We sell to freestyle pilots who fly through video goggles, practise low and crash often. We want our own 5-inch freestyle FPV quadcopter, delivered built and ready for the customer's battery.

1. Volume: 500 a year.
2. It flies on 5-inch (127 mm) three-blade propellers with a 5 mm bore. With the propellers turning it stays within 300 mm long and 350 mm wide.
3. Mass without battery and action camera: at most 500 g.
4. It carries a battery pack of up to 260 g and an action camera of up to 150 g through full-throttle manoeuvres.
5. It runs on 4-cell to 6-cell lithium packs, 14.8 to 25.2 V. On six cells, with both loads aboard, full thrust for a few seconds is at least six times the all-up weight.
6. The pack connects by an XT60 plug and is held by 20 mm straps.
7. The flight camera is 19 mm wide with M2 side holes. The pilot can set it from level to 45 degrees up with hand tools. The action camera has its own tilt setting, with at least 10 degrees of range. Both hold their setting in flight.
8. Customers must be able to fit common spares: motors on four M3 screws on a 16 mm circle, control boards on a 30.5 x 30.5 mm M3 pattern, a video unit on a 20 x 20 mm M2 pattern, and an SMA antenna.
9. The antenna stands clear of the pack and the propellers.
10. In a crash the frame may bend, but it must not splinter or come apart. A nose-first hit on a flat surface must not land on the lens.
11. A lost radio link stops all motors, and the pack can be unplugged by hand.
12. The boards can be reached with hand tools while motors and propellers stay on.

---

**Thrust first**

At the mass limit the craft weighs 500 + 260 + 150 = 910 g, or 8.9 N. Six times that is 54 N, so each propeller has to give 13.4 N. I take a 5 x 4 x 3 propeller, which I estimate at 16 N and 0.17 N·m at 30,000 rpm. Four of them give 64 N.

A 2306 outrunner wound for 1,750 rpm per volt gives 0.0055 N·m per ampere, so full thrust draws 0.17 / 0.0055 = 31 A per motor. The motor and its speed controller are rated at 20 A steadily (0.11 N·m) and 35 A for seconds (0.19 N·m), which suits short bursts. At 22.2 V the unloaded speed is 38,900 rpm, so there is voltage in hand. On 14.8 V it is only 25,900 rpm, so a 4-cell pack cannot reach full thrust.

The propeller sits directly on the bell, without gearing. I buy the motor complete and balanced, with two 4 x 9 x 4 mm bearings. An end screw below the lower bearing carries the rotor's lift, through an O-ring and a shim.

**Keeping the discs off the body**

A square layout comes to mind first. At the 300 mm limit its motors stand 173 mm apart, which puts the blade tips 23 mm from the centre line. The body needs 20.5 mm on each side, so 2.5 mm would remain, and the blades turn at about the height of the top plate. I widen the X instead, to 144 mm along and 188 mm across. The tips then pass 30.6 mm from the centre line, 10 mm clear of the body, and neighbouring discs clear each other by 17 mm.

The control boards sit in the middle, the video unit behind them, the flight camera in the nose and the pack on top. A pack underneath would take every landing and need legs. With the pack on top, four 3 mm foam rings under the motors are enough. The lowest screw heads then stand only 1 mm off flat ground, so on rough ground they touch.

**One plate for arms and floor**

Carbon laminate is the light and stiff choice for the plates, but it fails by breaking and splintering, which the brief rules out. I use aluminium 7075-T6, which bends first. Arms and floor are one 4 mm plate. Separate arms would be replaceable, but they need clamping plates and screws at the most heavily loaded place. The price is that one badly bent arm means a new main plate.

A solid plate would bring the craft to about 495 g, with hardly any margin left, so I pocket it from below to a 1 mm skin. The pockets cover about 6,400 mm², which at 3 mm deep saves 54 g. Rails stay along the arm edges and grow from 1.6 mm near the motor to 4.5 mm at the root. There, 16 N at 81 mm gives 1.3 N·m on a section of about 68 mm⁴, or 45 MPa. Yield is near 500 MPa. Where the arms run into the body I estimate a peak near 55 MPa, and yield at roughly 150 N on one motor. I also expect the arms to ring near 100 Hz, which the rotors pass at 6,000 rpm. That has to be tested in flight, and it is one reason to mount the boards on silicone grommets.

The top plate is 2 mm of the same alloy on six M3 screws. Full thrust loads the craft with nearly 8 g, so a 260 g pack presses with 20 N. Over the 65.5 mm span that gives about 22 MPa across the slots.

The 22 mm between the plates follows from the board stack. Its bolts end 19 mm above the main plate, and a 1.5 mm strap has to pass over them.

**A cage that tilts twice**

Behind the front propellers, the nose takes the crashes. I make the cage sides in titanium grade 2: it stretches further than 7075 before it tears, and it weighs little more than half as much as steel. Two brackets are screwed to the main plate and also carry the front of the top plate. Two hoops, the anchors, pivot on the end screws of a 23 mm standoff across the nose and carry the action camera plate. A fixed hoop would be simpler, but then the action camera has no setting of its own.

Each hoop's tail is clamped through a curved slot that allows 6 degrees either way. The worst case is the steepest setting: with 12 N at a camera centre 20 mm above the plate's seat, the lever is 33.4 mm, and each clamp has to hold 12 x 33.4 / 37.8 / 2 = 5.3 N by friction. If it slips, the end of the slot stops it.

The flight camera turns on two M2 screws over wave washers. An aluminium link on each side, the camera protector, fills the 2 mm between camera and bracket and is held from turning by the standoff.

**Current and wiring**

One four-channel speed controller lies lowest in the stack, with the flight controller above it. Four single controllers would have to sit out on the arms, where they are exposed. The price is that one dead channel costs the whole board. The board is 55 x 43 mm, and two of each motor's three pads stand outside the narrower top plate. I estimate 11 W of loss at 80 A and a 55 K rise in the airstream. The board throttles back when hot.

Three 20 AWG leads run from each motor along the top of its arm under tape. Two 12 AWG leads go to the XT60, with a 1,000 uF capacitor at the battery pads. The plug is rated at 60 A, while full thrust draws up to 4 x 31 = 124 A, so full throttle has to stay a matter of seconds. There is no fuse, and a hot plug can burn whoever pulls it. So the flight controller, which reads the pack current over its link to the speed controller, must cut it back to 60 A after a few seconds, a limit that isn't in the model yet. It would still leave about 64 x 60 / 124 = 31 N, over three times the weight. The exact time is to be set before release, by measuring how fast the plug heats.

The antenna stands on a printed nylon mount at the tail and leans aft at 55 degrees above level. Its lead passes through a grommet in a small upright plate that also carries the mount.

**Making and building 500 a year**

At this volume I keep to processes without moulds. The plates are routed, so inner corners carry the cutter's radius. The cage sides and protectors are milled, posts and standoff turned, foam die-cut, and the antenna mount sintered from nylon powder. The two control boards are etched, placed and reflowed. Motors, propellers, camera, video unit, antenna and fasteners are bought.

The stack bolts are clamped to the main plate first. The cage is built from the side on its standoff, which sets its width, and goes on as a unit. Posts, motors, speed controller, soldered leads, flight controller, video unit and tail follow. The top plate closes the body, and the propellers go on last.

For service, six screws free the top plate. One cable tie that holds the battery leads to it has to be cut and replaced.

**Against the brief**

1. 500 a year, or ten a week: no piece we make needs a mould, but the machine and assembly hours are still to be worked out.
2. Size: met, 271 x 315 mm over the turning propellers.
3. Mass: I aimed at 390 g, and the tally with aluminium plates comes to about 440 g. Inside 500 g, to be weighed.
4. Payloads: the plates carry 20 N and 12 N at low stress, 22 MPa in the top plate and, beside the camera plate's strap slots, 6 x 9.6 / (12.2 x 1.5² / 6) = 13 MPa. The grip of clamps and straps is to be tested.
5. Thrust: 64 N on about 850 g is 7.7 times the weight, to be tested on a stand. All 4-cell to 6-cell packs run, but four cells give less thrust.
6. Plug and straps: the XT60 and two 20 mm straps are there, but the plug stays open until the current limit above is added.
7. Tilt: met for range. The flight camera goes from 2 degrees below level to about 52 up, whatever the action plate's setting, and the action plate has 12 degrees. Holding is by friction, to be tested.
8. Spares: met for all four patterns, with M3 holes on a 16 mm circle and at 30.5 mm, M2 holes at 20 mm, and an SMA socket.
9. Antenna: met for clearance, about 25 mm behind the battery pad and 25 mm from the blade tips. The metal plates shade it forward and down, so range is to be tested.
10. Crash: the hoops stand about 5 mm ahead of the lens at the worst pair of settings. Bending without breaking, and without using up those 5 mm, is to be tested.
11. Stopping: the XT60 unplugs by hand. The link-loss stop is to be tested with propellers off.
12. Access: met, at the cost of one cable tie; the top plate's screws lie at least 18 mm outside the propeller discs.

design.py (build123d, millimetres) builds the pieces and their assembly, and ends with product, the parts list, where each made piece names the folder of its shop programs. Its other words: bodies: what moves as one, the first standing still; joins: how the copies of a body hold; joints: a tree, each at 0 in the pose drawn; holds_by: the pair that keeps a setting, or hand, or load; flexible: thin and springy; stops: copies that meet at the end of a range; cables: drawn only; order: each copy with the way it comes from, and how far; show: about six seconds of the product at work; in_place: wound, tied or threaded where it sits; yearly: how many are made in a year; spec: the ratings, loads, sizes and flows of such a product; aside: pushed off its place meanwhile; drives: what moves each axis; tools: tool points with their payload; balances: it walks, flies, swims or balances. Part 1 of 2:

FILE: design.py
"""5-inch freestyle FPV quadcopter. The nose points to -x, the craft's right side to +y."""

from math import atan2, cos, degrees, hypot, radians, sin, sqrt, tan

from build123d import *


MIN_Z = (Align.CENTER, Align.CENTER, Align.MIN)
MAX_Z = (Align.CENTER, Align.CENTER, Align.MAX)
SIDES = (1, -1)
M2, M3, M5 = 2, 3, 5
M2_CLEAR, M3_CLEAR, M3_LOOSE, LEAD_IN = 2.2, 3.2, 3.4, 0.3

# Heights
FOOT_T, FOOT_D = 3, 30  # foam landing pads
MAIN_T, TOP_T, BAY_H = 4, 2, 22
PAD_T = 3  # keeps the pack off the screw heads
DECK_Z = FOOT_T + MAIN_T
ROOF_Z = DECK_Z + BAY_H
TOP_Z = ROOF_Z + TOP_T

# Main plate
MOTOR_X, MOTOR_Y = 72, 94
ARM_W, ARM_ANGLE, ARM_TAPER = 17, 30, 1.2  # width at the motor, angle from the cross axis, widening of each edge toward the root
ARM_END_R, ARM_FLARE_R = 16, 40
NOSE_X, NOSE_HALF, CHEST_HALF, WAIST_HALF, TAIL_X = -103, 15.5, 18.5, 20.5, 77
SHAFT_HOLE = 8  # room for the shaft's end screw
STACK_X, STACK_PITCH = -18.5, 30.5  # 30.5 x 30.5 stack pattern, M3
VIDEO_X, SMALL_PITCH = 49, 20  # 20 x 20 pattern, M2
NOSE_WINDOW = (-64, 15, 15, 5)  # x, length, width, corner radius
WINDOWS = [(-91, 11, 16, 4), (-29.5, 10, 14, 4), (-3.5, 24, 14, 4), (28.5, 8, 6, 2.5), (VIDEO_X, 11, 26, 4), (66, 7, 14, 3)]  # cooling and lightening
SKIN, POCKET_R = 1, 2.5
BAYS = [(-100.5, -82.5, 13), (-75.5, -54, 16), (-52, -42.5, 11.5), (-38, -21.5, 18.5), (-18, 11.5, 18.5), (21.5, 36.5, 17), (41.5, 56.5, 18)]  # from x, to x, half width
ARM_POCKET = [(80, 1.6), (52, 2.6), (23.5, 4.5)]  # y, and the width of the rail on each side there
SEAT_RECESS_D, SEAT_RECESS = 24, 1.5  # sinks the motor screws, so that they enter the motor by 3.5
POST_D, POST_THREAD = 5, 7
POST_Y = 15.25
FRONT_POST_X, MID_POST_X, TAIL_POST_X, TAIL_POST_Y = -50.5, 15, 68, 12
POSTS = [(x, s * y) for x, y in ((MID_POST_X, POST_Y), (TAIL_POST_X, TAIL_POST_Y)) for s in SIDES]

# Top plate and battery pad
TOP_FRONT_X, TOP_HALF, TOP_EAR_HALF, TOP_LUG_R, TOP_END_X = -54.5, 17.5, 19.5, 5.3, 71.9
SLOT_Y, SLOT_W = 7, 6.5
SLOTS = [(-42, 10), (20.5, 49)]  # from x, to x
TAIL_WINDOW, TAIL_BEVEL = [(53.5, 17.5, 1.6), (63.5, 8, 1.6), (64.5, 18, 1.6)], 1
PAD_FRONT_X, PAD_END_X, PAD_NOTCH_R = -49.5, 53, 3.6

# Cage
STANDOFF_L = 23
CAGE_X, CAGE_Z = -99.5, 11.5  # the anchors' pivot, on the front standoff
CAGE_IN, CAGE_LAP, CAGE_OUT, BRACKET_OUT = 9.5, 13.5, 15.5, 18  # faces across the cage
BRACKET_IN = STANDOFF_L / 2
BRACKET_REAR_X, BRACKET_POST_X, BRACKET_RAIL_X, BRACKET_RAIL_Z = -47, -57.5, -83, 13.5
BRACKET_BOLT_X, BRACKET_THREAD, BRACKET_CHEEK_X, BRACKET_NOTCH_X = -79, 5, -71, -54.5
BRACKET_PILOT, BRACKET_BOSS_Z = 6.2, 15  # depth of the front bolt's blind hole, and top of the rail that covers it
LAP_R = 6.5  # the anchor lies inside the bracket at pivot and tail, so that both are laid on from the side
CLAMP_X, CLAMP_Z, CAGE_SWING = -63, 21.5, 6  # clamp screw in its curved slot
CLAMP_R = hypot(CLAMP_X - CAGE_X, CLAMP_Z - CAGE_Z)
CLAMP_ANGLE = degrees(atan2(CLAMP_Z - CAGE_Z, CLAMP_X - CAGE_X))
ANCHOR_LAP = [(-73, 10, 0), (-53, 10, 0), (-53, 36.4, 0), (-73, 31.6, 2.1)]  # where the tail is thinned; its shoulder clears the bracket at full tilt
ACTION_X, ACTION_Z, ACTION_TILT = -76, 39, 15  # middle of the camera plate's underside
ACTION_L, ACTION_T, ACTION_PITCH = 23, 1.5, 15.5
ACTION_Y = (CAGE_IN + CAGE_OUT) / 2
ACTION_SEAT = Pos(ACTION_X, 0, ACTION_Z) * Rot(0, ACTION_TILT, 0)
CAMERA_X, CAMERA_Z, CAMERA_TILT, CAMERA_LEAST, CAMERA_MOST = -77.5, 21, 37, -2, 52.5
CAMERA_W = 2 * CAGE_IN  # 19 mm micro camera, M2 side holes
CAMERA_BACK, CAMERA_FRONT, CAMERA_THREAD = 6.5, 8.5, 5
LENS_D, LENS_FRONT = 13.5, 21
WAVE_D, WAVE_T = 5, 0.5  # DIN 137 washers keep the camera's friction
PROTECTOR_T = BRACKET_IN - CAGE_IN
PROTECTOR_L = hypot(CAMERA_X - CAGE_X, CAMERA_Z - CAGE_Z)
PROTECTOR_EYE_R, PROTECTOR_EYE_H, PROTECTOR_R, PROTECTOR_BORE = 4, 4.5, 7.5, 5.1

# Tail
ANTENNA_PLATE_X, ANTENNA_PLATE_T, ANTENNA_PLATE_HALF, ANTENNA_TAB = 72, 1.5, 15.3, 12
SADDLE_Z, COAX_Z, COAX_HOLE = 26, 20.5, 6
MOUNT_HALF, MOUNT_RING_D, MOUNT_RING_H, PRINT_PLAY = 9.5, 8.6, 7, 0.2
MOUNT_BORE, MOUNT_SLIT = POST_D - 0.1, 1  # split rings that spring onto the tail posts
SMA_X, SMA_Z, ANTENNA_TILT = 80.5, 29.5, 55
SMA_SEAT = Pos(SMA_X, 0, SMA_Z) * Rot(0, 90 - ANTENNA_TILT, 0)
SMA_FLANGE, SMA_PITCH, SMA_D, SMA_H = (16, 6, 1.5), 12, 6.35, 10  # two-hole SMA flange, 1/4-36 thread
ANTENNA_GAP, ANTENNA_L, ANTENNA_D, ANTENNA_NECK = 3.7, 23, 14.5, 11.8

# Motor, 2306, bought complete; heights from its mounting face
MOTOR_BOLT_CIRCLE = 16  # 16 x 16 motor pattern: four M3, 16 between opposite holes
BASE_T, BASE_D, BASE_LUG_W, BASE_HUB_R, BASE_WEB_R = 4, 25, 5.4, 7, 2.5
BEARING_BORE, BEARING_D, BEARING_W, BEARING_RACE = 4, 9, 4, 5.6  # 684 bearing
BEARING_Z, BALL_D, BALL_PATH_R = (1, 9.5), 1.6, 3.3
TUBE_D, TUBE_STEP_D, TUBE_BORE = 11, 12.6, 7.8
TUBE_TOP = BEARING_Z[1] + BEARING_W
STATOR_D, STATOR_H, STATOR_Z, TEETH = 23, 6, 6.5, 12
TOOTH_W, YOKE_R, SHOE_R, SHOE_GAP, COIL_END = 1.8, 6.9, 10.7, 1.4, 1.7
AIR_GAP, MAGNET_T, MAGNET_H, MAGNET_ARC, POLES = 0.2, 1.5, 7, 21, 14
MAGNET_Z = STATOR_Z + (STATOR_H - MAGNET_H) / 2
BELL_D, RING_Z, RING_TOP = 28, 4.6, 14.4
RING_BORE = STATOR_D + 2 * (AIR_GAP + MAGNET_T)
SPIGOT_Z, SPIGOT_BORE, COMB_H = MAGNET_Z + MAGNET_H, 24.4, 1.5  # the comb's teeth space the magnets
HUB_Z, HUB_BORE = 15, 5.5
RIM_Z, CROWN_Z, SEAT_Z, SEAT_D = 16.2, 18.2, 19, 11.5
SPOKES, SPOKE_W, VENT_W, VENT_IN, VENT_OUT, VENT_R, VENT_BEVEL = 6, 1, 2.6, 6.6, 11.9, 0.8, 0.25
GRIP_W, GRIP_DEEP = 1.5, 0.3  # grooves that give the propeller's seat its bite
SHIM_T, ORING_CORD, ORING_ROOM, COLLAR_D, SHAFT_STEP = 0.4, 1, 0.8, 7.5, 0.5
SHAFT_END = BEARING_Z[0] - SHIM_T - ORING_ROOM
SHAFT_TOP, SHAFT_BORE, SHAFT_THREAD, END_THREAD = 35, 2.5, 11, 5

# Propeller, 5 x 4 x 3, for a 5 mm shaft, bought
HUB_D, HUB_H, PROP_BORE, DRAFT, BLADES = 13.6, 7, 5.1, 1, 3
HUB_CORE_R, HUB_CORE_D, HUB_CORE_DEEP = 4.6, 1.8, 5  # cored pockets under the nut
BLADE_TAIL, BLADE_CAMBER = 0.25, 0.04  # NACA four-digit sections: thickness of the trailing edge, camber
BLADE = [  # radius, leading edge y and z, trailing edge y and z, thickness
    (4.5, 3.9, 5.2, -3.3, 2.2, 3.2), (10, 5, 6.3, -3.6, 1.7, 2.5), (15.5, 7.3, 7.1, -5, 1.3, 1.9),
    (22, 8.3, 7.5, -5.5, 1.3, 1.5), (30, 8.1, 7.2, -5, 1.5, 1.2), (40, 7.3, 6.4, -4.2, 1.9, 1),
    (50, 6, 5.5, -3.4, 2.4, 0.8), (57, 4.7, 5, -2.9, 2.8, 0.7), (61, 3.4, 4.6, -2.7, 3, 0.6),
    (63.4, 0.8, 4, -2.4, 3.2, 0.5)]
NUT_FLANGE, NUT_AF, NUT_H, NUT_RIM_BORE = 11.4, 8, 6.2, 6

# Motors by number: x side, y side, direction from above (1 anticlockwise), angle of a blade, angle of a vent
MOTORS = {1: (1, 1, -1, 75, 45), 2: (-1, 1, 1, 53, 56), 3: (1, -1, 1, 20, 45), 4: (-1, -1, -1, 30, 38)}

# Electronics
BOARD_T, BOARD_HOLE, GROMMET_D, GROMMET_LIP = 1.6, 4, 6.4, 2.5
GROMMET_H, GROMMET_SQUEEZE = BOARD_T + 2 * GROMMET_LIP, 0.25  # the lock nuts squeeze each lip by a tenth
BASE_NUT_H, NUT_M3_AF, LOCK_NUT_HEX, LOCK_NUT_H = 1.5, 5.5, 2.4, 4
ESC_Z = DECK_Z + BASE_NUT_H + GROMMET_LIP - GROMMET_SQUEEZE
FC_Z = ESC_Z + GROMMET_H - 2 * GROMMET_SQUEEZE
LOCK_NUT_Z = FC_Z + BOARD_T + GROMMET_LIP - GROMMET_SQUEEZE
BOARD_HALF, BOARD_R = 19.5, 3.5
ESC_WING, ESC_SIDE, ESC_END, ESC_TAB = 12.3, 21.5, 25.5, (29.5, 12)  # half width of the four wings, and where they end; end and width of the battery tab
PHASE_PADS, PHASE_HOLE = [(2.9, 19.4), (8.7, 19.4), (23.3, 8.9)], 1.3  # a motor's pads, in its quarter of the board
BATTERY_PAD, BATTERY_HOLE, CAP_PAD, CAP_HOLE = (23.5, 2.9), 3.3, (27.9, 2.5), 0.9
SOCKET_L, SOCKET_H, SOCKET_SET, PLUG_GRIP = 4.25, 2.9, 0.6, 0.04  # JST SH side-entry socket, set back from the board's edge
VIDEO_SOCKET_Y, USB_SET = -6.5, 0.5
VIDEO_SIZE, VIDEO_FOOT = (30, 29, 13), 1
HARNESS_Y, CAMERA_SOCKET_Y, UFL_X, UFL_D, UFL_H = -4.5, 4.5, 12.5, 2, 1.2  # sockets on top of the video unit; U.FL for the antenna
CAP_D, CAP_L, CAP_LEG_D, CAP_LEG = 12.5, 20, 0.6, 2.1  # its legs are soldered straight into the battery tab
CAP_X, CAP_Z, CAP_TIE_X = STACK_X + CAP_PAD[0] + CAP_LEG, DECK_Z + CAP_D / 2, 26
TIE_W, TIE_T = 2.5, 1
TIE_SLOT = (2, 4.5)

# Leads, wraps, plug and straps
PHASE_D, LEAD_D, WRAP_T, WRAP_FROM, WRAP_TO, WRAP_FLARE = 1.8, 4, 0.3, 15.5, 67, 1.2
LEAD_TIE, LEAD_TIE_HALF = (5, 14, 58), 5.4  # x, y, heading; half its loop
XT60 = (15.6, 8.1, 16)  # XT60 plug, pins 7.2 apart
XT60_PITCH, XT60_COVER, XT60_COLLAR = 7.2, 8, (2, 0.7)  # the collar's length and height
XT60_SEAT = Plane(origin=(-30.5, 47, 43), x_dir=(5, -2, 6), z_dir=(-14, 7, 14))
STRAP_W, STRAP_T, BUCKLE_WIRE, BUCKLE_SPAN = 20, 1.5, 2, 7
# x on the centre line, skew, where it starts to bend, bend radius, run to the buckle, run to the tip
FRONT_STRAP = (-26, 10.5, 0, 900, 43.5, 6)
REAR_STRAP = (40.5, -3, 8, -31, 54, -6)


def rounded(corners):
    """A polygon from (x, y, corner radius), anticlockwise."""
    with BuildSketch() as shape:
        Polygon(*[c[:2] for c in corners], align=None)
        for x, y, radius in corners:
            if radius:
                fillet(shape.vertices().sort_by_distance((x, y, 0))[0], radius)
    return shape.sketch


def both_sides(half):
    """The corners of a symmetric outline from those of its +y half, listed from +x to -x."""
    return half + [(x, -y, r) for x, y, r in reversed(half)]


def side_plane(y):
    """A sketch plane at y with x and z as its axes; its normal points to -y."""
    return Plane.XZ.offset(-y)


def arm_frame(n):
    """On the floor under motor n, with x along the arm toward the body."""
    sx, sy = MOTORS[n][:2]
    inward = (-sx * sin(radians(ARM_ANGLE)), -sy * cos(radians(ARM_ANGLE)), 0)
    return Plane(origin=(sx * MOTOR_X, sy * MOTOR_Y, 0), x_dir=inward, z_dir=(0, 0, 1)).location


def arm_edge(y, outer):
    """How far from the middle an arm's edge crosses y; outer is 1 toward nose or tail, -1 toward the waist."""
    angle = radians(ARM_ANGLE - outer * ARM_TAPER)
    return MOTOR_X - (MOTOR_Y - y) * tan(angle) + outer * ARM_W / 2 / cos(angle)


def square(x, pitch):
    return [(x + i * pitch / 2, j * pitch / 2) for i in SIDES for j in SIDES]


def xy(place):
    return place.position.X, place.position.Y


MOTOR_HOLES = square(0, MOTOR_BOLT_CIRCLE / sqrt(2))
MOTOR_BOLTS = [xy(arm_frame(n) * Pos(x, y)) for n in MOTORS for x, y in MOTOR_HOLES]
BRACKET_BOLTS = [(x, s * POST_Y) for x in (BRACKET_BOLT_X, FRONT_POST_X) for s in SIDES]
STACK_BOLTS = square(STACK_X, STACK_PITCH)
MAIN_M3 = MOTOR_BOLTS + STACK_BOLTS + POSTS
MAIN_M2 = square(STACK_X, SMALL_PITCH) + square(VIDEO_X, SMALL_PITCH)
TOP_M3 = [(FRONT_POST_X, s * POST_Y) for s in SIDES] + POSTS
ACTION_M3 = [(i * ACTION_PITCH / 2, j * ACTION_Y) for i in SIDES for j in SIDES]


# Frame

def underside_pockets():
    def rail(y, width, outer):
        return arm_edge(y, outer) - outer * width / cos(radians(ARM_ANGLE))
    (tip, tip_rail), _, (root, root_rail) = ARM_POCKET
    skew = ARM_W * sin(radians(ARM_ANGLE))  # the outer end stands square to the arm
    arm = rounded([(rail(root, root_rail, 1), root, POCKET_R), (rail(*ARM_POCKET[1], 1), ARM_POCKET[1][0], 0), (rail(tip - skew / 2, tip_rail, 1), tip - skew / 2, POCKET_R),
                   (rail(tip + skew / 3, tip_rail, -1), tip + skew / 3, POCKET_R), (rail(*ARM_POCKET[1], -1), ARM_POCKET[1][0], 0), (rail(root, root_rail, -1), root, POCKET_R)])
    with BuildSketch() as pockets:
        add(arm)
        mirror(about=Plane.YZ)
        mirror(about=Plane.XZ)
        for start, end, half in BAYS:
            with Locations(((start + end) / 2, 0)):
                RectangleRounded(end - start, 2 * half, POCKET_R)
    return pockets.sketch


def make_main_plate():
    rim = both_sides([
        (TAIL_X, 14, 4), (64, WAIST_HALF, 8),
        (arm_edge(WAIST_HALF, 1), WAIST_HALF, 9), (arm_edge(MOTOR_Y, 1), MOTOR_Y, 0),
        (arm_edge(MOTOR_Y, -1), MOTOR_Y, 0), (arm_edge(WAIST_HALF, -1), WAIST_HALF, 27),
        (-arm_edge(WAIST_HALF, -1), WAIST_HALF, 27), (-arm_edge(MOTOR_Y, -1), MOTOR_Y, 0),
        (-arm_edge(MOTOR_Y, 1), MOTOR_Y, 0), (-arm_edge(CHEST_HALF, 1), CHEST_HALF, 11),
        (BRACKET_RAIL_X, CHEST_HALF, 4), (BRACKET_RAIL_X - 5, NOSE_HALF, 4), (NOSE_X, NOSE_HALF, 3)])
    motors = [xy(arm_frame(n)) for n in MOTORS]
    with BuildPart() as plate:
        with BuildSketch() as face:
            add(rounded(rim))
            with Locations(*motors):
                Circle(ARM_END_R)
            necks = [v for v in face.vertices() if any(abs(hypot(v.X - x, v.Y - y) - ARM_END_R) < 0.01 and abs(v.Y) < MOTOR_Y - 1 for x, y in motors)]
            fillet(necks, ARM_FLARE_R)
            for x, *window in (NOSE_WINDOW, *WINDOWS):
                with Locations((x, 0)):
                    RectangleRounded(*window, mode=Mode.SUBTRACT)
            with Locations(*[(CAP_TIE_X, s * (CAP_D + TIE_T) / 2) for s in SIDES]):  # for the capacitor's tie
                SlotOverall(TIE_SLOT[1], TIE_SLOT[0], mode=Mode.SUBTRACT)
            with Locations((ANTENNA_PLATE_X + ANTENNA_PLATE_T / 2, 0)):  # for the antenna plate's tab
                SlotCenterToCenter(ANTENNA_TAB, ANTENNA_PLATE_T + 0.3, rotation=90, mode=Mode.SUBTRACT)
        extrude(amount=MAIN_T)
        extrude(underside_pockets(), MAIN_T - SKIN, dir=(0, 0, 1), mode=Mode.SUBTRACT)
        with Locations(*motors):
            Cylinder(SEAT_RECESS_D / 2, SEAT_RECESS, align=MIN_Z, mode=Mode.SUBTRACT)
        for places, d in ((motors, SHAFT_HOLE), (MAIN_M3, M3_CLEAR), (BRACKET_BOLTS, M3_LOOSE), (MAIN_M2, M2_CLEAR)):
            with Locations(*places):
                Hole(d / 2)
    return plate.part


def battery_slots():
    with BuildSketch() as slots:
        for start, end in SLOTS:
            with Locations(*[((start + end) / 2, s * SLOT_Y) for s in SIDES]):
                SlotOverall(end - start, SLOT_W)
    return slots.sketch


def tail_windows():
    with BuildSketch() as windows:
        add(rounded(TAIL_WINDOW))
        mirror(about=Plane.XZ)
    return windows.sketch


def make_top_plate():
    rim = both_sides([
        (TOP_END_X, 15.5, 1.5), (64, WAIST_HALF, 4), (49, WAIST_HALF, 6), (42, TOP_HALF, 6),
        (-35, TOP_HALF, 6), (-41, TOP_EAR_HALF, 6), (TOP_FRONT_X, TOP_EAR_HALF, 1.5),
        (TOP_FRONT_X, 11, 2), (TOP_FRONT_X + 3.3, 8, 2)])
    with BuildPart() as plate:
        with BuildSketch() as face:
            add(rounded(rim))
            with Locations(*POSTS[:2]):
                Circle(TOP_LUG_R)
            fillet([v for v in face.vertices() if abs(v.X - MID_POST_X) < TOP_LUG_R and abs(abs(v.Y) - TOP_HALF) < 0.01], 2)
            add(battery_slots(), mode=Mode.SUBTRACT)
            add(tail_windows(), mode=Mode.SUBTRACT)
        extrude(amount=TOP_T)
        chamfer([edge for rim in plate.faces().sort_by(Axis.Z)[-1].inner_wires().sort_by(Axis.X)[-2:] for edge in rim.edges()], TAIL_BEVEL)
        with Locations(*TOP_M3):
            Hole(M3_LOOSE / 2)
    return plate.part


def make_battery_pad():
    notch = [(MID_POST_X + PAD_NOTCH_R + 1.5, TOP_HALF, 1), (MID_POST_X + PAD_NOTCH_R - 0.5, POST_Y - PAD_NOTCH_R, 3),
             (MID_POST_X - PAD_NOTCH_R + 0.5, POST_Y - PAD_NOTCH_R, 3), (MID_POST_X - PAD_NOTCH_R - 1.5, TOP_HALF, 1)]
    rim = both_sides([(PAD_END_X, TOP_HALF, 4), *notch, (-46.8, TOP_HALF, 2), (-46.8, 13, 2), (PAD_FRONT_X, 10.5, 2)])
    with BuildPart() as pad:
        with BuildSketch():
            add(rounded(rim))
            add(battery_slots(), mode=Mode.SUBTRACT)
        extrude(amount=PAD_T)
    return pad.part


def make_landing_pad():
    with BuildPart() as pad:
        Cylinder(FOOT_D / 2, FOOT_T, align=MIN_Z)
        Hole(SEAT_RECESS_D / 2)
    return pad.part


def spacer(length):
    with BuildPart() as post:
        Cylinder(POST_D / 2, length, align=MIN_Z)
        chamfer(post.edges().filter_by(GeomType.CIRCLE), 0.3)
        Hole((M3 - 0.5) / 2)
        with Locations((0, 0, 0), (0, 0, length)):
            Cylinder(M3 / 2, 2 * POST_THREAD, mode=Mode.SUBTRACT)
    return post.part


def make_post():
    return spacer(BAY_H)


def make_standoff():
    return spacer(STANDOFF_L)


# Cage

def lead_in(d):
    """The countersink at the mouth of a hole that runs along -z."""
    with BuildPart() as sink:
        Cone(d / 2, d / 2 + LEAD_IN, LEAD_IN, align=MAX_Z)
    return sink.part


def bracket_outline():
    """The bracket from the side, in x and z."""
    lug = CAGE_Z - DECK_Z
    return rounded([
        (CAGE_X - lug, DECK_Z, 4.4), (BRACKET_REAR_X, DECK_Z, 0), (BRACKET_REAR_X, BRACKET_RAIL_Z, 1),
        (BRACKET_NOTCH_X, BRACKET_RAIL_Z, 2.1), (BRACKET_NOTCH_X, ROOF_Z - POST_THREAD, 2.1), (BRACKET_REAR_X, ROOF_Z - POST_THREAD, 1),
        (BRACKET_REAR_X, ROOF_Z, 0), (-68.2, ROOF_Z, 3), (-66.4, BRACKET_RAIL_Z - 2.5, 2.1), (-73, BRACKET_RAIL_Z - 2.5, 2.1),
        (CAMERA_X + 3.8, CAMERA_Z + 3.5, 3.2), (CAMERA_X - 3.2, CAMERA_Z + 3.5, 3.2), (-85.5, 11, 4), (-92.5, 11, 3), (CAGE_X + 2.5, CAGE_Z + lug, 3), (CAGE_X - lug, CAGE_Z + lug, 4.4)])


def bracket_pads():
    """Where the bracket keeps its whole thickness: the foot rail and the post under the top plate."""
    return rounded([
        (BRACKET_RAIL_X, 0, 0), (BRACKET_REAR_X + 5, 0, 0), (BRACKET_REAR_X + 5, ROOF_Z + 5, 0),
        (BRACKET_POST_X, ROOF_Z + 5, 0), (BRACKET_POST_X, BRACKET_RAIL_Z, 2.1), (BRACKET_CHEEK_X, BRACKET_RAIL_Z, 0),
        (BRACKET_CHEEK_X, BRACKET_BOSS_Z, 0), (BRACKET_RAIL_X, BRACKET_BOSS_Z, 2)])


def bracket_pocket():
    """Room on the inner face for the anchor's tail."""
    return rounded([(BRACKET_CHEEK_X, BRACKET_RAIL_Z, 2.1), (BRACKET_POST_X, BRACKET_RAIL_Z, 2.1), (BRACKET_POST_X, ROOF_Z + 5, 0), (BRACKET_CHEEK_X, ROOF_Z + 5, 0)])


def clamp_slot():
    with BuildSketch() as slot:
        with BuildLine(mode=Mode.PRIVATE) as path:
            CenterArc((CAGE_X, CAGE_Z), CLAMP_R, CLAMP_ANGLE - CAGE_SWING, 2 * CAGE_SWING)
        SlotArc(path.edges()[0], M3_CLEAR)
    return slot.sketch


def make_right_bracket():
    with BuildPart() as bracket:
        with BuildSketch(side_plane(CAGE_OUT)):
            add(bracket_outline())
        extrude(amount=CAGE_OUT - BRACKET_IN)
        with BuildSketch(side_plane(BRACKET_OUT)):
            add(bracket_outline())
            add(bracket_pads(), mode=Mode.INTERSECT)
        extrude(amount=BRACKET_OUT - CAGE_OUT)
        with BuildSketch(side_plane(CAGE_LAP)):
            add(bracket_pocket())
            with Locations((CAGE_X, CAGE_Z)):
                Circle(LAP_R)
        extrude(amount=CAGE_LAP - BRACKET_IN, mode=Mode.SUBTRACT)
        with BuildSketch(side_plane(BRACKET_OUT)):
            add(clamp_slot())
            with Locations((CAGE_X, CAGE_Z)):
                Circle(M3_CLEAR / 2)
            with Locations((CAMERA_X, CAMERA_Z)):
                Circle(M2_CLEAR / 2)
        extrude(amount=BRACKET_OUT, mode=Mode.SUBTRACT)
        with Locations((BRACKET_BOLT_X, POST_Y, DECK_Z)):
            Cylinder(M3 / 2, BRACKET_THREAD, align=MIN_Z, mode=Mode.SUBTRACT)
            Cylinder((M3 - 0.5) / 2, BRACKET_PILOT, align=MIN_Z, mode=Mode.SUBTRACT)
        with Locations((FRONT_POST_X, POST_Y, DECK_Z), (FRONT_POST_X, POST_Y, ROOF_Z)):
            Cylinder(M3 / 2, 2 * POST_THREAD + 1, mode=Mode.SUBTRACT)
        with Locations(Pos(FRONT_POST_X, POST_Y, ROOF_Z), *[Pos(x, POST_Y, DECK_Z) * Rot(180, 0, 0) for x in (BRACKET_BOLT_X, FRONT_POST_X)]):
            add(lead_in(M3), mode=Mode.SUBTRACT)
    return bracket.part


def make_left_bracket():
    with BuildPart() as bracket:
        add(mirror(make_right_bracket(), Plane.XZ, mode=Mode.PRIVATE))
    return bracket.part


def anchor_outline():
    """The hoop from the side, in x and z. Its top is the seat of the camera plate."""
    def seat(along, below, radius):
        point = (ACTION_SEAT * Pos(along, 0, -below)).position
        return point.X, point.Z, radius
    return rounded([
        (CAGE_X - 3.4, CAGE_Z - 4, 3.6), (CAGE_X + 4.8, CAGE_Z - 4, 3.6), (-100.5, 24, 8), (-97, 31.5, 8),
        seat(-11, 5.5, 8), seat(8.5, 5.5, 4), (CLAMP_X - 3.5, CLAMP_Z - 3.5, 3.4), (CLAMP_X + 3.5, CLAMP_Z - 3.5, 3.4),
        (-59.8, 32, 2), seat(12, 0, 2), seat(-12.8, 0, 2), (-101.8, 35.5, 2), (-106, 25.5, 3)])


def make_right_anchor():
    with BuildPart() as anchor:
        with BuildSketch(side_plane(CAGE_OUT)):
            add(anchor_outline())
            with Locations((CAGE_X, CAGE_Z)):
                Circle(M3_CLEAR / 2, mode=Mode.SUBTRACT)
            with Locations((CLAMP_X, CLAMP_Z)):
                Circle(M3 / 2, mode=Mode.SUBTRACT)
        extrude(amount=CAGE_OUT - CAGE_IN)
        with BuildSketch(side_plane(BRACKET_IN)):
            with Locations((CAGE_X, CAGE_Z)):
                Circle(LAP_R)
        extrude(amount=BRACKET_IN - CAGE_IN, mode=Mode.SUBTRACT)
        with BuildSketch(side_plane(CAGE_OUT)):
            add(rounded(ANCHOR_LAP))
            with Locations((CAGE_X, CAGE_Z)):
                Circle(LAP_R)
        extrude(amount=CAGE_OUT - CAGE_LAP, mode=Mode.SUBTRACT)
        with Locations(*[ACTION_SEAT * Pos(s * ACTION_PITCH / 2, ACTION_Y) for s in SIDES]):
            Cylinder(M3 / 2, 6.5, align=MAX_Z, mode=Mode.SUBTRACT)
            add(lead_in(M3), mode=Mode.SUBTRACT)
    return anchor.part


def make_left_anchor():
    with BuildPart() as anchor:
        add(mirror(make_right_anchor(), Plane.XZ, mode=Mode.PRIVATE))
    return anchor.part


def make_camera_plate():
    end = ACTION_L / 2
    corners = [(end - 2.8, 5.5, 3), (end, 9.5, 1.5), (end, CAGE_OUT, 2)]
    with BuildPart() as plate:
        with BuildSketch():
            add(rounded(both_sides(corners + [(-x, y, r) for x, y, r in reversed(corners)])))
            with GridLocations(0, 12, 1, 2):  # for the action camera's strap
                RectangleRounded(5.2, 6.2, 2.2, mode=Mode.SUBTRACT)
        extrude(amount=ACTION_T)
        with Locations(*ACTION_M3):
            Hole(M3_CLEAR / 2)
    return plate.part


def protector_outline():
    lean = degrees(atan2(PROTECTOR_R - PROTECTOR_EYE_R, sqrt(PROTECTOR_L**2 - (PROTECTOR_R - PROTECTOR_EYE_R) ** 2)))
    with BuildSketch() as shape:
        with BuildLine():
            eye = CenterArc((0, 0), PROTECTOR_EYE_R, 90 + lean, 180 - 2 * lean)
            cheek = CenterArc((PROTECTOR_L, 0), PROTECTOR_R, -90 - lean, 180 + 2 * lean)
            Line(eye @ 1, cheek @ 0)
            Line(cheek @ 1, eye @ 0)
        make_face()
    return shape.sketch


def make_camera_protector():
    with BuildPart() as protector:
        extrude(protector_outline(), PROTECTOR_T, dir=(0, 0, 1))
        Cylinder(PROTECTOR_EYE_R, PROTECTOR_EYE_H, align=MIN_Z)
        Hole(PROTECTOR_BORE / 2)
        with Locations((0, 0, PROTECTOR_EYE_H)):
            add(lead_in(PROTECTOR_BORE), mode=Mode.SUBTRACT)
        with Locations((PROTECTOR_L, 0)):
            Hole(M2_CLEAR / 2)
    return protector.part


# Tail

def make_antenna_plate():
    """Lies flat, with x upward in the craft."""
    saddle = MOUNT_HALF + PRINT_PLAY
    rim = both_sides([
        (SADDLE_Z, saddle, 0), (TOP_Z, saddle, 0.8), (TOP_Z, ANTENNA_PLATE_HALF, 0.8), (DECK_Z, ANTENNA_PLATE_HALF - 3, 1),
        (DECK_Z, ANTENNA_TAB / 2, 0), (FOOT_T, ANTENNA_TAB / 2, 0.8)])
    with BuildPart() as plate:
        with BuildSketch():
            add(rounded(rim))
            with Locations(*[(z, s * y) for z, y in ((DECK_Z, ANTENNA_TAB / 2 + 0.8), (SADDLE_Z, saddle - 0.8)) for s in SIDES]):  # lets shoulders and mount seat
                Circle(0.8, mode=Mode.SUBTRACT)
        extrude(amount=ANTENNA_PLATE_T)
        with Locations((COAX_Z, 0)):
            Hole(COAX_HOLE / 2)
    return plate.part


def make_antenna_mount():
    def head(across, along):
        point = (SMA_SEAT * Pos(across, 0, along)).position
        return point.X, point.Z, 0.6
    low, front, back = ROOF_Z - MOUNT_RING_H, TAIL_POST_X - 3, ANTENNA_PLATE_X + ANTENNA_PLATE_T + PRINT_PLAY
    with BuildPart() as mount:
        with BuildSketch(Plane.XZ):
            add(rounded([(front, low, 0), (81, low, 1), head(4.8, 1), head(-4.8, 1), (75.7, TOP_Z, 0),
                         (TOP_END_X + PRINT_PLAY, TOP_Z, 0), (TOP_END_X + PRINT_PLAY, ROOF_Z, 0), (front, ROOF_Z, 0)]))
        extrude(amount=MOUNT_HALF, both=True)
        with Locations(*[(x, y, low) for x, y in POSTS[2:]]):
            Cylinder(MOUNT_RING_D / 2, MOUNT_RING_H, align=MIN_Z)
            Cylinder(MOUNT_BORE / 2, MOUNT_RING_H, align=MIN_Z, mode=Mode.SUBTRACT)
            add(lead_in(MOUNT_BORE), rotation=(180, 0, 0), mode=Mode.SUBTRACT)
        with Locations(*[(x, y * (1 + MOUNT_RING_D / 2 / TAIL_POST_Y), low) for x, y in POSTS[2:]]):
            Box(MOUNT_SLIT, MOUNT_RING_D, MOUNT_RING_H, align=MIN_Z, mode=Mode.SUBTRACT)
        with Locations((ANTENNA_PLATE_X + ANTENNA_PLATE_T / 2, 0, SADDLE_Z)):  # the top plate holds it down on the antenna plate's saddle
            Box(ANTENNA_PLATE_T + 2 * PRINT_PLAY, 2 * ANTENNA_PLATE_HALF, MOUNT_RING_H, align=MAX_Z, mode=Mode.SUBTRACT)
        with Locations((back + 2.3, 0, SADDLE_Z)):
            Box(15, 9.6, MOUNT_RING_H, align=(Align.MAX, Align.CENTER, Align.MAX), mode=Mode.SUBTRACT)
        with Locations(*[(ANTENNA_PLATE_X - PRINT_PLAY, s * (MOUNT_HALF + 5), ROOF_Z) for s in SIDES]):
            Box(2, 10, MOUNT_RING_H, align=(Align.MIN, Align.CENTER, Align.MAX), mode=Mode.SUBTRACT)
        with BuildSketch(Plane(SMA_SEAT)):
            SlotOverall(SMA_FLANGE[0] + 2 * PRINT_PLAY, SMA_FLANGE[1] + 2 * PRINT_PLAY, rotation=90)
        extrude(amount=2, mode=Mode.SUBTRACT)
        with Locations(SMA_SEAT):
            Cylinder(2.3, 12, align=MAX_Z, mode=Mode.SUBTRACT)
            with GridLocations(0, SMA_PITCH, 1, 2):
                Cylinder(0.85, 6, align=MAX_Z, mode=Mode.SUBTRACT)
    return mount.part


def make_sma_socket():
    length, width, thick = SMA_FLANGE
    with BuildPart() as socket:
        with BuildSketch():
            SlotOverall(length, width, rotation=90)
            with GridLocations(0, SMA_PITCH, 1, 2):
                Circle(1.25, mode=Mode.SUBTRACT)
        extrude(amount=thick)
        Cylinder(SMA_D / 2, SMA_H, align=MIN_Z)
        Cylinder(2, 3, align=MAX_Z)
        with Locations((0, 0, SMA_H)):
            Hole(2.3, 2)
    return socket.part


def make_antenna():
    with BuildPart() as antenna:
        with BuildSketch(Plane.XZ):
            add(rounded([(SMA_D / 2, 0, 0), (ANTENNA_NECK / 2, 0, 0.5), (ANTENNA_NECK / 2, 7, 3), (ANTENNA_D / 2, 11.5, 3),
                         (ANTENNA_D / 2, ANTENNA_L, 1.8), (0, ANTENNA_L, 0), (0, SMA_H - ANTENNA_GAP, 0), (SMA_D / 2, SMA_H - ANTENNA_GAP, 0)]))
        revolve(axis=Axis.Z)
    return antenna.part


def make_coax_grommet():
    """For a 6 mm hole in 1.5 mm sheet."""
    lip = 1.5
    with BuildPart() as grommet:
        with Locations((0, 0, -lip / 2), (0, 0, ANTENNA_PLATE_T + lip / 2)):
            Cylinder(4.5, lip)
        fillet(grommet.edges().filter_by(GeomType.CIRCLE), 0.6)
        Cylinder(COAX_HOLE / 2, ANTENNA_PLATE_T, align=MIN_Z)
        Hole(2)
    return grommet.part


# Motor

def turned(profile):
    """A body of revolution about z from (radius, z), anticlockwise."""
    with BuildPart() as body:
        with BuildSketch(Plane.XZ):
            Polygon(*profile, align=None)
        revolve(axis=Axis.Z)
    return body.part


def base_outline():
    with BuildSketch() as cross:
        Circle(BASE_HUB_R)
        for angle in (45, -45):
            SlotOverall(BASE_D, BASE_LUG_W, rotation=angle)
        fillet([v for v in cross.vertices() if abs(hypot(v.X, v.Y) - BASE_HUB_R) < 0.01 and min(abs(v.X), abs(v.Y)) > 0.1], BASE_WEB_R)
    return cross.sketch


def make_motor_base():
    seat, bore, tube = BEARING_D / 2, TUBE_BORE / 2, TUBE_D / 2
    lower, upper = BEARING_Z[0] + BEARING_W, BEARING_Z[1]
    with BuildPart() as base:
        extrude(base_outline(), BASE_T)
        Hole(BEARING_D / 2 + 0.5)
        add(turned([(seat + 0.3, 0), (TUBE_STEP_D / 2, 0), (TUBE_STEP_D / 2, STATOR_Z), (tube, STATOR_Z), (tube, TUBE_TOP - 0.3),
                    (tube - 0.3, TUBE_TOP), (seat + 0.3, TUBE_TOP), (seat, TUBE_TOP - 0.3), (seat, upper), (bore, upper),
                    (bore, lower), (seat, lower), (seat, 0.3)]))
        with Locations(*MOTOR_HOLES):
            Hole(M3 / 2)
    return base.part


def make_stator_core():
    with BuildPart() as core:
        with BuildSketch():
            Circle(STATOR_D / 2)
            Circle(SHOE_R, mode=Mode.SUBTRACT)
            with PolarLocations(SHOE_R, TEETH, 180 / TEETH):
                Rectangle(3, SHOE_GAP, mode=Mode.SUBTRACT)
            with PolarLocations((YOKE_R + SHOE_R) / 2, TEETH):
                Rectangle(SHOE_R - YOKE_R + 0.6, TOOTH_W)
            Circle(YOKE_R)
            Circle(TUBE_D / 2, mode=Mode.SUBTRACT)
        extrude(amount=STATOR_H)
    return core.part


def make_winding():
    """Twelve coils, and the ring of links that joins them into three phases."""
    inner, outer = YOKE_R + 0.1, SHOE_R - 0.35
    with BuildPart(mode=Mode.PRIVATE) as coil:
        for radius, ends in ((inner, COIL_END - 0.6), (outer, COIL_END)):
            with BuildSketch(Plane.YZ.offset(radius)):
                width = 2 * radius * tan(radians(180 / TEETH)) - 0.4
                RectangleRounded(width, STATOR_H + 2 * ends, width * 0.35)
        loft()
        Box(STATOR_D, TOOTH_W, STATOR_H, mode=Mode.SUBTRACT)
    with BuildPart() as winding:
        with Locations((0, 0, STATOR_H / 2)), PolarLocations(0, TEETH):
            add(coil.part)
        with BuildSketch(Plane.XY.offset(-0.1)):
            Circle(inner + 1)
            Circle(inner - 0.3, mode=Mode.SUBTRACT)
        extrude(amount=-0.8)
    return winding.part


def make_bearing_inner_ring():
    with BuildPart() as ring:
        Cylinder(BEARING_RACE / 2, BEARING_W, align=MIN_Z)
        Hole(BEARING_BORE / 2)
        with Locations((0, 0, BEARING_W / 2)):
            Torus(BALL_PATH_R, BALL_D / 2 + 0.03, mode=Mode.SUBTRACT)
    return ring.part


def make_bearing_outer_ring():
    """With the balls and both shields."""
    with BuildPart() as ring:
        Cylinder(BEARING_D / 2, BEARING_W, align=MIN_Z)
        Hole(BEARING_RACE / 2 + 0.05)
        with Locations((0, 0, 0), (0, 0, BEARING_W)):
            Cylinder(TUBE_BORE / 2, 0.6, mode=Mode.SUBTRACT)
        with Locations((0, 0, BEARING_W / 2)):
            Torus(BALL_PATH_R, BALL_D / 2)
    return ring.part


def bell_vents():
    """One narrow vent between a pair of spokes, and the three-cornered one beside it."""
    with BuildSketch() as vents:
        with BuildSketch(mode=Mode.PRIVATE) as band:
            Circle(VENT_OUT)
            Circle(VENT_IN, mode=Mode.SUBTRACT)
        Rectangle(BELL_D, VENT_W, align=(Align.MIN, Align.CENTER))
        half = 180 / SPOKES
        apex = Vector((VENT_W / 2 + SPOKE_W) / sin(radians(half)), 0).rotate(Axis.Z, half)
        Polygon(apex, apex + Vector(BELL_D, 0), apex + Vector(BELL_D, 0).rotate(Axis.Z, 2 * half), align=None)
        add(band.sketch, mode=Mode.INTERSECT)
        fillet(vents.vertices(), VENT_R)
    return vents.sketch


BELL_PROFILE = [  # radius and z: spigot for the flux ring, rim, crown, seat, bore, underside
    (RING_BORE / 2, SPIGOT_Z), (RING_BORE / 2, RING_TOP), (BELL_D / 2, RING_TOP), (BELL_D / 2, RIM_Z - 0.6), (BELL_D / 2 - 0.6, RIM_Z),
    (SEAT_D / 2 + 0.5, CROWN_Z), (SEAT_D / 2, SEAT_Z), (HUB_BORE / 2, SEAT_Z), (HUB_BORE / 2, HUB_Z), (SEAT_D / 2, HUB_Z),
    (SPIGOT_BORE / 2, RING_TOP + 0.3), (SPIGOT_BORE / 2, SPIGOT_Z)]


def ring_sector(bore, z, height, start, arc):
    """A piece of the ring that lines the flux ring."""
    with BuildPart() as sector:
        with BuildSketch(Plane.XZ.rotated((0, 0, start))), Locations((RING_BORE / 2, z)):
            Rectangle((RING_BORE - bore) / 2, height, align=(Align.MAX, Align.MIN))
        revolve(axis=Axis.Z, revolution_arc=arc)
    return sector.part


def make_bell_top():
    with BuildPart() as bell:
        add(turned(BELL_PROFILE))
        with BuildSketch():
            with PolarLocations(0, SPOKES):
                add(bell_vents())
        extrude(amount=SEAT_Z, mode=Mode.SUBTRACT)
        chamfer([edge for edge in bell.edges(Select.LAST) if min((edge @ t).Z for t in (0, 0.5, 1)) > RIM_Z + 0.1], VENT_BEVEL)
        with Locations((0, 0, SEAT_Z)), PolarLocations(SEAT_D / 2, SPOKES):
            Box(SEAT_D - 3, GRIP_W, 2 * GRIP_DEEP, mode=Mode.SUBTRACT)
        with PolarLocations(0, POLES):
            add(ring_sector(SPIGOT_BORE, SPIGOT_Z - COMB_H, COMB_H, MAGNET_ARC, 360 / POLES - MAGNET_ARC))
    return bell.part


def make_flux_ring():
    with BuildPart() as ring:
        Cylinder(BELL_D / 2, RING_TOP - RING_Z, align=MIN_Z)
        chamfer(ring.edges().sort_by(Axis.Z)[0], 0.3)
        Hole(RING_BORE / 2)
    return ring.part


def make_magnet():
    return ring_sector(RING_BORE - 2 * MAGNET_T, 0, MAGNET_H, 0, MAGNET_ARC)


SHAFT_PROFILE = [  # radius and z from the lower end: journal, step, collar, seat of the bell, M5 propeller shaft
    (BEARING_BORE / 2 - 0.2, SHAFT_END), (BEARING_BORE / 2, SHAFT_END + 0.2), (BEARING_BORE / 2, TUBE_TOP), (BEARING_RACE / 2, TUBE_TOP),
    (BEARING_RACE / 2, TUBE_TOP + SHAFT_STEP), (COLLAR_D / 2, TUBE_TOP + SHAFT_STEP), (COLLAR_D / 2, HUB_Z), (HUB_BORE / 2, HUB_Z),
    (HUB_BORE / 2, SEAT_Z - 0.4), (M5 / 2, SEAT_Z - 0.1), (M5 / 2, SHAFT_TOP - 0.5), (M5 / 2 - 0.5, SHAFT_TOP)]


def make_shaft():
    with BuildPart() as shaft:
        add(turned([*SHAFT_PROFILE, (SHAFT_BORE / 2, SHAFT_TOP), (SHAFT_BORE / 2, SHAFT_END)]))
        with Locations((0, 0, SHAFT_END)):
            Hole(M3 / 2, END_THREAD)
    return shaft.part


def make_shim():
    with BuildPart() as shim:
        Cylinder(3, SHIM_T, align=MIN_Z)
        Hole(BEARING_BORE / 2 + 0.05)
    return shim.part


def make_o_ring():
    with BuildPart() as ring:
        Torus((BEARING_BORE + ORING_CORD) / 2, ORING_CORD / 2)
    return ring.part


# Propeller

def blade_section(row):
    """An aerofoil: from the trailing edge along the upper face, round the nose and back underneath."""
    radius, lead_y, lead_z, trail_y, trail_z, thick = row
    nose, chord = Vector(radius, lead_y, lead_z), Vector(0, trail_y - lead_y, trail_z - lead_z)
    up, points = chord.cross(Vector(1, 0, 0)).normalized(), []
    for k in range(-8, 9):
        s = (k / 8) ** 2
        naca = 5 * (0.2969 * sqrt(s) - 0.126 * s - 0.3516 * s**2 + 0.2843 * s**3 - 0.1036 * s**4)
        half = (thick - BLADE_TAIL / 3) * naca + s * BLADE_TAIL / 2
        points.append(nose + chord * s + up * (4 * BLADE_CAMBER * chord.length * s * (1 - s) + (half if k < 0 else -half)))
    aerofoil = Edge.make_spline(points, parameters=list(range(len(points))))
    return Face(Wire([aerofoil, Edge.make_line(points[-1], points[0])]))


def make_ccw_propeller():
    taper = HUB_H * tan(radians(DRAFT))
    with BuildPart(mode=Mode.PRIVATE) as blade:
        loft([blade_section(row) for row in BLADE])
    with BuildPart() as propeller:
        Cone(HUB_D / 2, HUB_D / 2 - taper, HUB_H, align=MIN_Z)
        with PolarLocations(0, BLADES):
            add(blade.part)
        Cone(PROP_BORE / 2, PROP_BORE / 2 + 0.6 * taper, HUB_H, align=MIN_Z, mode=Mode.SUBTRACT)
        with Locations((0, 0, HUB_H)), PolarLocations(HUB_CORE_R, 2 * BLADES, 30):
            Cone(HUB_CORE_D / 2 - taper, HUB_CORE_D / 2, HUB_CORE_DEEP, align=MAX_Z, mode=Mode.SUBTRACT)
    return propeller.part


def make_cw_propeller():
    with BuildPart() as propeller:
        add(mirror(make_ccw_propeller(), Plane.XZ, mode=Mode.PRIVATE))
    return propeller.part


def make_propeller_nut():
    with BuildPart() as nut:
        with BuildSketch():
            RegularPolygon(NUT_AF / 2, 6, major_radius=False)
        extrude(amount=NUT_H - 1.6)
        add(turned([(0, 0), (NUT_FLANGE / 2, 0), (NUT_FLANGE / 2, 0.8), (NUT_AF / 2 - 0.2, 1.7), (NUT_AF / 2 - 0.2, NUT_H - 0.6), (NUT_AF / 2 - 0.8, NUT_H), (0, NUT_H)]))
        Hole(M5 / 2)
        with Locations((0, 0, NUT_H)):  # the nylon ring lies below the rolled rim
            Hole(NUT_RIM_BORE / 2, 0.4)
    return nut.part


# Electronics

def make_flight_controller():
    with BuildPart() as board:
        with BuildSketch():
            RectangleRounded(2 * BOARD_HALF, 2 * BOARD_HALF, BOARD_R)
        extrude(amount=BOARD_T)
        with Locations(*square(0, STACK_PITCH)):
            Hole(BOARD_HOLE / 2)
    return board.part


def make_speed_controller():
    (tab_x, tab_w), half, wing = ESC_TAB, BOARD_HALF, ESC_WING
    quarter = [(ESC_END, wing, 1), (half, wing, 1), (half, half, BOARD_R), (wing, half, 1), (wing, ESC_SIDE, 0.8)]
    rim = both_sides([(tab_x, tab_w / 2, 1), (ESC_END, tab_w / 2, 1), *quarter, *[(-x, y, r) for x, y, r in reversed(quarter)]])
    with BuildPart() as board:
        extrude(rounded(rim), BOARD_T)
        with Locations(*square(0, STACK_PITCH)):
            Hole(BOARD_HOLE / 2)
        with Locations(*[(i * x, j * y) for x, y in PHASE_PADS for i in SIDES for j in SIDES]):
            Hole(PHASE_HOLE / 2)
        for (x, y), d in ((BATTERY_PAD, BATTERY_HOLE), (CAP_PAD, CAP_HOLE)):
            with Locations((x, y), (x, -y)):
                Hole(d / 2)
    return board.part


def make_stack_grommet():
    with BuildPart() as grommet:
        with Locations((0, 0, 0), (0, 0, GROMMET_LIP + BOARD_T)):
            Cylinder(GROMMET_D / 2, GROMMET_LIP, align=MIN_Z)
        fillet(grommet.edges().filter_by(GeomType.CIRCLE), 0.4)
        Cylinder(BOARD_HOLE / 2, GROMMET_H, align=MIN_Z)
        Hole(M3 / 2)
    return grommet.part


def make_socket(ways):
    """JST SH, 1 mm pitch; the mouth is at x = 0 and faces +x."""
    with BuildPart() as socket:
        Box(SOCKET_L, ways + 2, SOCKET_H, align=(Align.MAX, Align.CENTER, Align.MIN))
        with Locations((0, 0, SOCKET_H / 2)):
            Box(6, ways + 0.6, 1.9, mode=Mode.SUBTRACT)
    return socket.part


def make_plug(ways):
    with BuildPart() as plug:
        with Locations((-3, 0, SOCKET_H / 2)):
            Box(3, ways + 0.6 + PLUG_GRIP, 1.9, align=(Align.MIN, Align.CENTER, Align.CENTER))
        with Locations((1, 0, SOCKET_H / 2)):
            Box(2, ways + 2, SOCKET_H - 0.3)
    return plug.part


def make_usb_socket():
    """USB-C receptacle; the mouth is at x = 0 and faces +x."""
    with BuildPart() as socket:
        with BuildSketch(Plane.YZ), Locations((0, 1.6)):
            RectangleRounded(8.9, 3.2, 1.2)
        extrude(amount=-7.3)
        with BuildSketch(Plane.YZ), Locations((0, 1.6)):
            RectangleRounded(8.3, 2.6, 1)
            Rectangle(6.7, 0.7, mode=Mode.SUBTRACT)
        extrude(amount=-6.2, mode=Mode.SUBTRACT)
    return socket.part


def make_capacitor():
    """Along x from its leg end; the legs are bent down into the board."""
    with BuildPart(mode=Mode.PRIVATE) as leg:
        with BuildLine(Plane.XZ):
            FilletPolyline((0.5, 0), (-CAP_LEG, 0), (-CAP_LEG, ESC_Z - CAP_Z - 0.5), radius=0.7)
        with BuildSketch(Plane.YZ.offset(0.5)):
            Circle(CAP_LEG_D / 2)
        sweep()
    with BuildPart() as can:
        with BuildSketch(Plane.YZ):
            Circle(CAP_D / 2)
        extrude(amount=CAP_L)
        fillet(can.edges().filter_by(GeomType.CIRCLE), 0.8)
        with Locations((2.5, 0, 0)):
            Torus(CAP_D / 2 + 0.4, 0.8, rotation=(0, 90, 0), mode=Mode.SUBTRACT)
        with Locations(*[(0, s * CAP_PAD[1], 0) for s in SIDES]):
            add(leg.part)
    return can.part


def unit_socket(y):
    """On top of the video unit, with its mouth at the front edge."""
    return Pos(-VIDEO_SIZE[0] / 2, y, VIDEO_SIZE[2]) * Rot(0, 0, 180)

def make_video_unit():
    length, width, height = VIDEO_SIZE
    with BuildPart() as unit:
        with BuildSketch(Plane.XY.offset(VIDEO_FOOT)):
            RectangleRounded(length, width, 3)
        extrude(amount=height - VIDEO_FOOT)
        for z in (4, 8.5):  # the two boards lie between three heat-sink plates
            with BuildSketch(Plane.XY.offset(z)):
                Rectangle(length + 1, width + 1)
                RectangleRounded(length - 1.2, width - 1.2, 2.4, mode=Mode.SUBTRACT)
            extrude(amount=1.2, mode=Mode.SUBTRACT)
        with Locations((0, 0, height)), GridLocations(0, 2.4, 1, 7):
            Box(SMALL_PITCH, 1.2, 1.6, mode=Mode.SUBTRACT)
        with Locations(*square(0, SMALL_PITCH)):
            Cylinder(2.2, VIDEO_FOOT, align=MIN_Z)
            Hole(M2 / 2)
        for y, ways in ((HARNESS_Y, 6), (CAMERA_SOCKET_Y, 5)):
            with Locations(unit_socket(y)):
                add(make_socket(ways))
        with Locations((UFL_X, 0, height)):
            Cylinder(UFL_D / 2, UFL_H, align=MIN_Z)
    return unit.part


def make_antenna_plug():
    """U.FL; its lead leaves along +x."""
    with BuildPart() as plug:
        Cylinder(UFL_D / 2 + 0.4, UFL_H + 0.8, align=MIN_Z)
        with Locations((0, 0, UFL_H)):
            Box(3, 1.6, 1.6, align=(Align.MIN, Align.CENTER, Align.CENTER))
        Cylinder((UFL_D - PLUG_GRIP) / 2, UFL_H, align=MIN_Z, mode=Mode.SUBTRACT)
    return plug.part


def make_camera():
    """Looks along -x from its pivot."""
    body = CAMERA_W - 0.4
    with BuildPart() as camera:
        with BuildSketch(Plane.YZ.offset(CAMERA_BACK)):
            RectangleRounded(body, body, 2.5)
        extrude(amount=-(CAMERA_BACK + CAMERA_FRONT - 2))
        chamfer(camera.edges().group_by(Axis.X)[-1], 1)
        Cylinder(3.5, CAMERA_W, rotation=(90, 0, 0))
        with Locations(*[(0, s * CAMERA_W / 2, 0) for s in SIDES]):
            Cylinder(M2 / 2, 2 * CAMERA_THREAD, rotation=(90, 0, 0), mode=Mode.SUBTRACT)
    return camera.part


def make_camera_lens():
    body, ring, barrel = CAMERA_W - 0.4, LENS_D / 2 + 0.6, LENS_D / 2
    with BuildPart() as lens:
        with BuildSketch(Plane.YZ.offset(2 - CAMERA_FRONT)):
            RectangleRounded(body, body, 2.5)
        extrude(amount=-2)
        chamfer(lens.edges().group_by(Axis.X)[0], 1.2)
        with BuildSketch():
            with BuildLine():
                Polyline((-LENS_FRONT + 1, 4), (-LENS_FRONT + 0.6, 5.4), (-LENS_FRONT, 5.8), (-LENS_FRONT, barrel - 0.4), (-LENS_FRONT + 0.4, barrel),
                         (-15, barrel), (-14.5, ring), (-CAMERA_FRONT, ring), (-CAMERA_FRONT, 0), (-LENS_FRONT + 0.1, 0))
                TangentArc((-LENS_FRONT + 0.1, 0), (-LENS_FRONT + 1, 4), tangent=(0, 1))
            make_face()
        revolve(axis=Axis.X)
    return lens.part


def xt60_outline(grow):
    length, width = XT60[0] / 2 + grow, XT60[1] / 2 + grow
    return rounded(both_sides([(length, width - 2.5, 0.6), (length - 2.7, width, 0.6), (-length, width, 0.5)]))


def make_battery_plug():
    with BuildPart() as plug:
        extrude(xt60_outline(0), XT60[2])
        extrude(xt60_outline(XT60_COLLAR[1]), XT60_COLLAR[0])
        with BuildSketch(Plane.XY.offset(XT60[2])):
            add(xt60_outline(-0.7))
        extrude(amount=-8, mode=Mode.SUBTRACT)
        with Locations(*[(s * XT60[0] / 2, 0, XT60_COLLAR[0] + 2.5) for s in SIDES]):  # finger grips
            Box(1, 2.6, 5, mode=Mode.SUBTRACT)
        with GridLocations(XT60_PITCH, 0, 2, 1):
            Hole(1.75)
    return plug.part


def make_battery_pin():
    with BuildPart() as pin:
        Cylinder(1.75, XT60[2] - 1, align=MIN_Z)
        fillet(pin.edges().sort_by(Axis.Z)[-1], 0.8)
        with Locations((0, 0, XT60[2] - 1)), PolarLocations(0, 2, 45, 180):
            Box(4, 0.4, 10, mode=Mode.SUBTRACT)
        Cylinder(LEAD_D / 2 + 0.1, 3, align=MAX_Z)
    return pin.part


def make_plug_cover():
    with BuildPart() as cover:
        for z, grow in ((0, 0), (-3, -0.5), (1.5 - XT60_COVER, 0.2), (-XT60_COVER, -0.5)):
            with BuildSketch(Plane.XY.offset(z)):
                RectangleRounded(XT60[0] + 2 * grow, XT60[1] + 2 * grow, 2.5)
        loft(ruled=True)
        with BuildSketch():
            SlotCenterToCenter(XT60_PITCH, LEAD_D + 0.4)
        extrude(amount=-XT60_COVER, mode=Mode.SUBTRACT)
    return cover.part


# Wraps, ties and straps

def arm_half(along):
    """Half the arm's width, at that distance from its motor."""
    off = ARM_W / 2 + ARM_FLARE_R
    flare = Vector(sqrt((ARM_END_R + ARM_FLARE_R) ** 2 - off**2), off).rotate(Axis.Z, ARM_TAPER)
    if along < flare.X:
        return flare.Y - sqrt(ARM_FLARE_R**2 - (flare.X - along) ** 2)
    return ARM_W / 2 + along * tan(radians(ARM_TAPER))


def make_arm_wrap():
    """Tape round the arm and the three leads on top of it."""
    with BuildPart() as wrap:
        for grow, mode in ((WRAP_T, Mode.ADD), (0, Mode.SUBTRACT)):
            for along, root in ((WRAP_FROM, 0), (20, 0), (27, 0), (WRAP_TO - 7, 0), (WRAP_TO, WRAP_FLARE)):
                half, ridge = arm_half(along) + root + grow, 1.5 * PHASE_D + 0.3
                top, crest = MAIN_T + grow, MAIN_T + PHASE_D + 0.2 + grow
                with BuildSketch(Plane.YZ.offset(along)):
                    add(rounded([(-half, -grow, grow), (half, -grow, grow), (half, top, grow), (ridge, crest, 2), (-ridge, crest, 2), (-half, top, grow)]))
            loft(ruled=True, mode=mode)
    return wrap.part


def tie(loop, head):
    """A cable tie drawn tight on loop, corners in x and z; its head is at head."""
    with BuildPart() as band:
        with BuildSketch(Plane.XZ):
            add(rounded(loop))
            offset(amount=TIE_T)
            add(rounded(loop), mode=Mode.SUBTRACT)
        extrude(amount=TIE_W / 2, both=True)
        with Locations((head[0], 0, head[1])):
            Box(3.6, 4.7, 4, align=(Align.MIN, Align.CENTER, Align.CENTER))
    return band.part


def make_capacitor_tie():
    half, low, top = CAP_D / 2, DECK_Z - SKIN, DECK_Z + CAP_D
    return tie([(-half, low, 0.1), (half, low, 0.1), (half, top, half - 0.01), (-half, top, half - 0.01)], (half + 0.2, CAP_Z + 1))


def make_lead_tie():
    half, low, top = LEAD_TIE_HALF, ROOF_Z - LEAD_D - 1, TOP_Z + PAD_T
    return tie([(-half, low, 2), (half, low, 2), (half, top, 0.2), (-half, top, 0.2)], (half + 0.2, TOP_Z))


def strap_frame(strap, run, z):
    """Where the strap's middle lies after run along its plan, with y pointing back along it."""
    x, skew, straight, radius = strap[:4]
    turn = max(run - straight, 0) / radius
    bend = Pos(radius * (1 - cos(turn)), -min(run, straight) - radius * sin(turn), z) * Rot(0, 0, degrees(turn))
    return Pos(x, 0) * Rot(0, 0, skew) * bend


def strap_bars(strap):
    """Run and height of the buckle's two bars."""
    return (strap[4] - 3, 23.5), (strap[4], 23.5 + sqrt(BUCKLE_SPAN**2 - 9))


def make_strap(strap):
    """Sewn to the buckle's lower bar, it passes under the top plate, back over it, round the upper bar and onto itself."""
    (low_run, low_z), (end, high_z), tip = *strap_bars(strap), strap[5]
    under, fold, arch = ROOF_Z - STRAP_T / 2, (BUCKLE_WIRE + STRAP_T) / 2 + 0.15, 40
    eye = [(low_run + fold * sin(radians(a)), low_z + fold * cos(radians(a))) for a in (240, 180, 120, 60, 0)]
    turn = [(end + fold * sin(radians(a)), high_z - fold * cos(radians(a))) for a in (-20, 40, 100, 160)]
    side = Spline(*eye, (low_run - 5, low_z + 2.4), (30, under - 0.7), (22, under), (14, under), (0, under), (-14, under), (-20, under), (-23, under + 1.3), (-24, 33),
                  (-21, 37), (-12, arch - 0.6), (0, arch), (14, arch - 0.2), (28, arch - 2.6), (end - 7, high_z + 2.6), *turn,
                  (end - 4, high_z + 4), (end - 10, high_z + 6.8), (28, arch - 0.3), (15, arch + 1.8), (tip, arch + 2), mode=Mode.PRIVATE)
    sections, done = [], 0
    while True:
        point, way = side @ (done / side.length), side % (done / side.length)
        left = side.length - done
        width = STRAP_W if left > STRAP_W / 2 else 2 * sqrt(max(left * (STRAP_W - left), 4))
        with BuildSketch(strap_frame(strap, point.X, point.Y) * Plane(origin=(0, 0, 0), x_dir=(1, 0, 0), z_dir=(0, -way.X, way.Y)).location) as section:
            Rectangle(width, STRAP_T)
        sections.append(section.sketch)
        if not left:
            break
        done = min(done + (1.2 if point.X > end - 9 or point.X < -19 or left < 12 else 2.4), side.length)
    with BuildPart() as band:
        loft(sections)
    return band.part


def make_buckle():
    """Its bars lie along x, the lower one through the origin."""
    with BuildPart() as buckle:
        with BuildSketch(Plane.XZ, mode=Mode.PRIVATE) as middle, Locations((0, BUCKLE_SPAN / 2)):
            RectangleRounded(STRAP_W + 3.6, BUCKLE_SPAN, 1.5)
        with BuildSketch(Plane.YZ):
            Circle(BUCKLE_WIRE / 2)
        sweep(path=middle.sketch.wire())
    return buckle.part


# Screws and nuts

def hex_key(across, top, deep):
    with BuildPart() as key:
        with BuildSketch(Plane.XY.offset(top)):
            RegularPolygon(across / 2, 6, major_radius=False)
        extrude(amount=-deep)
    return key.part
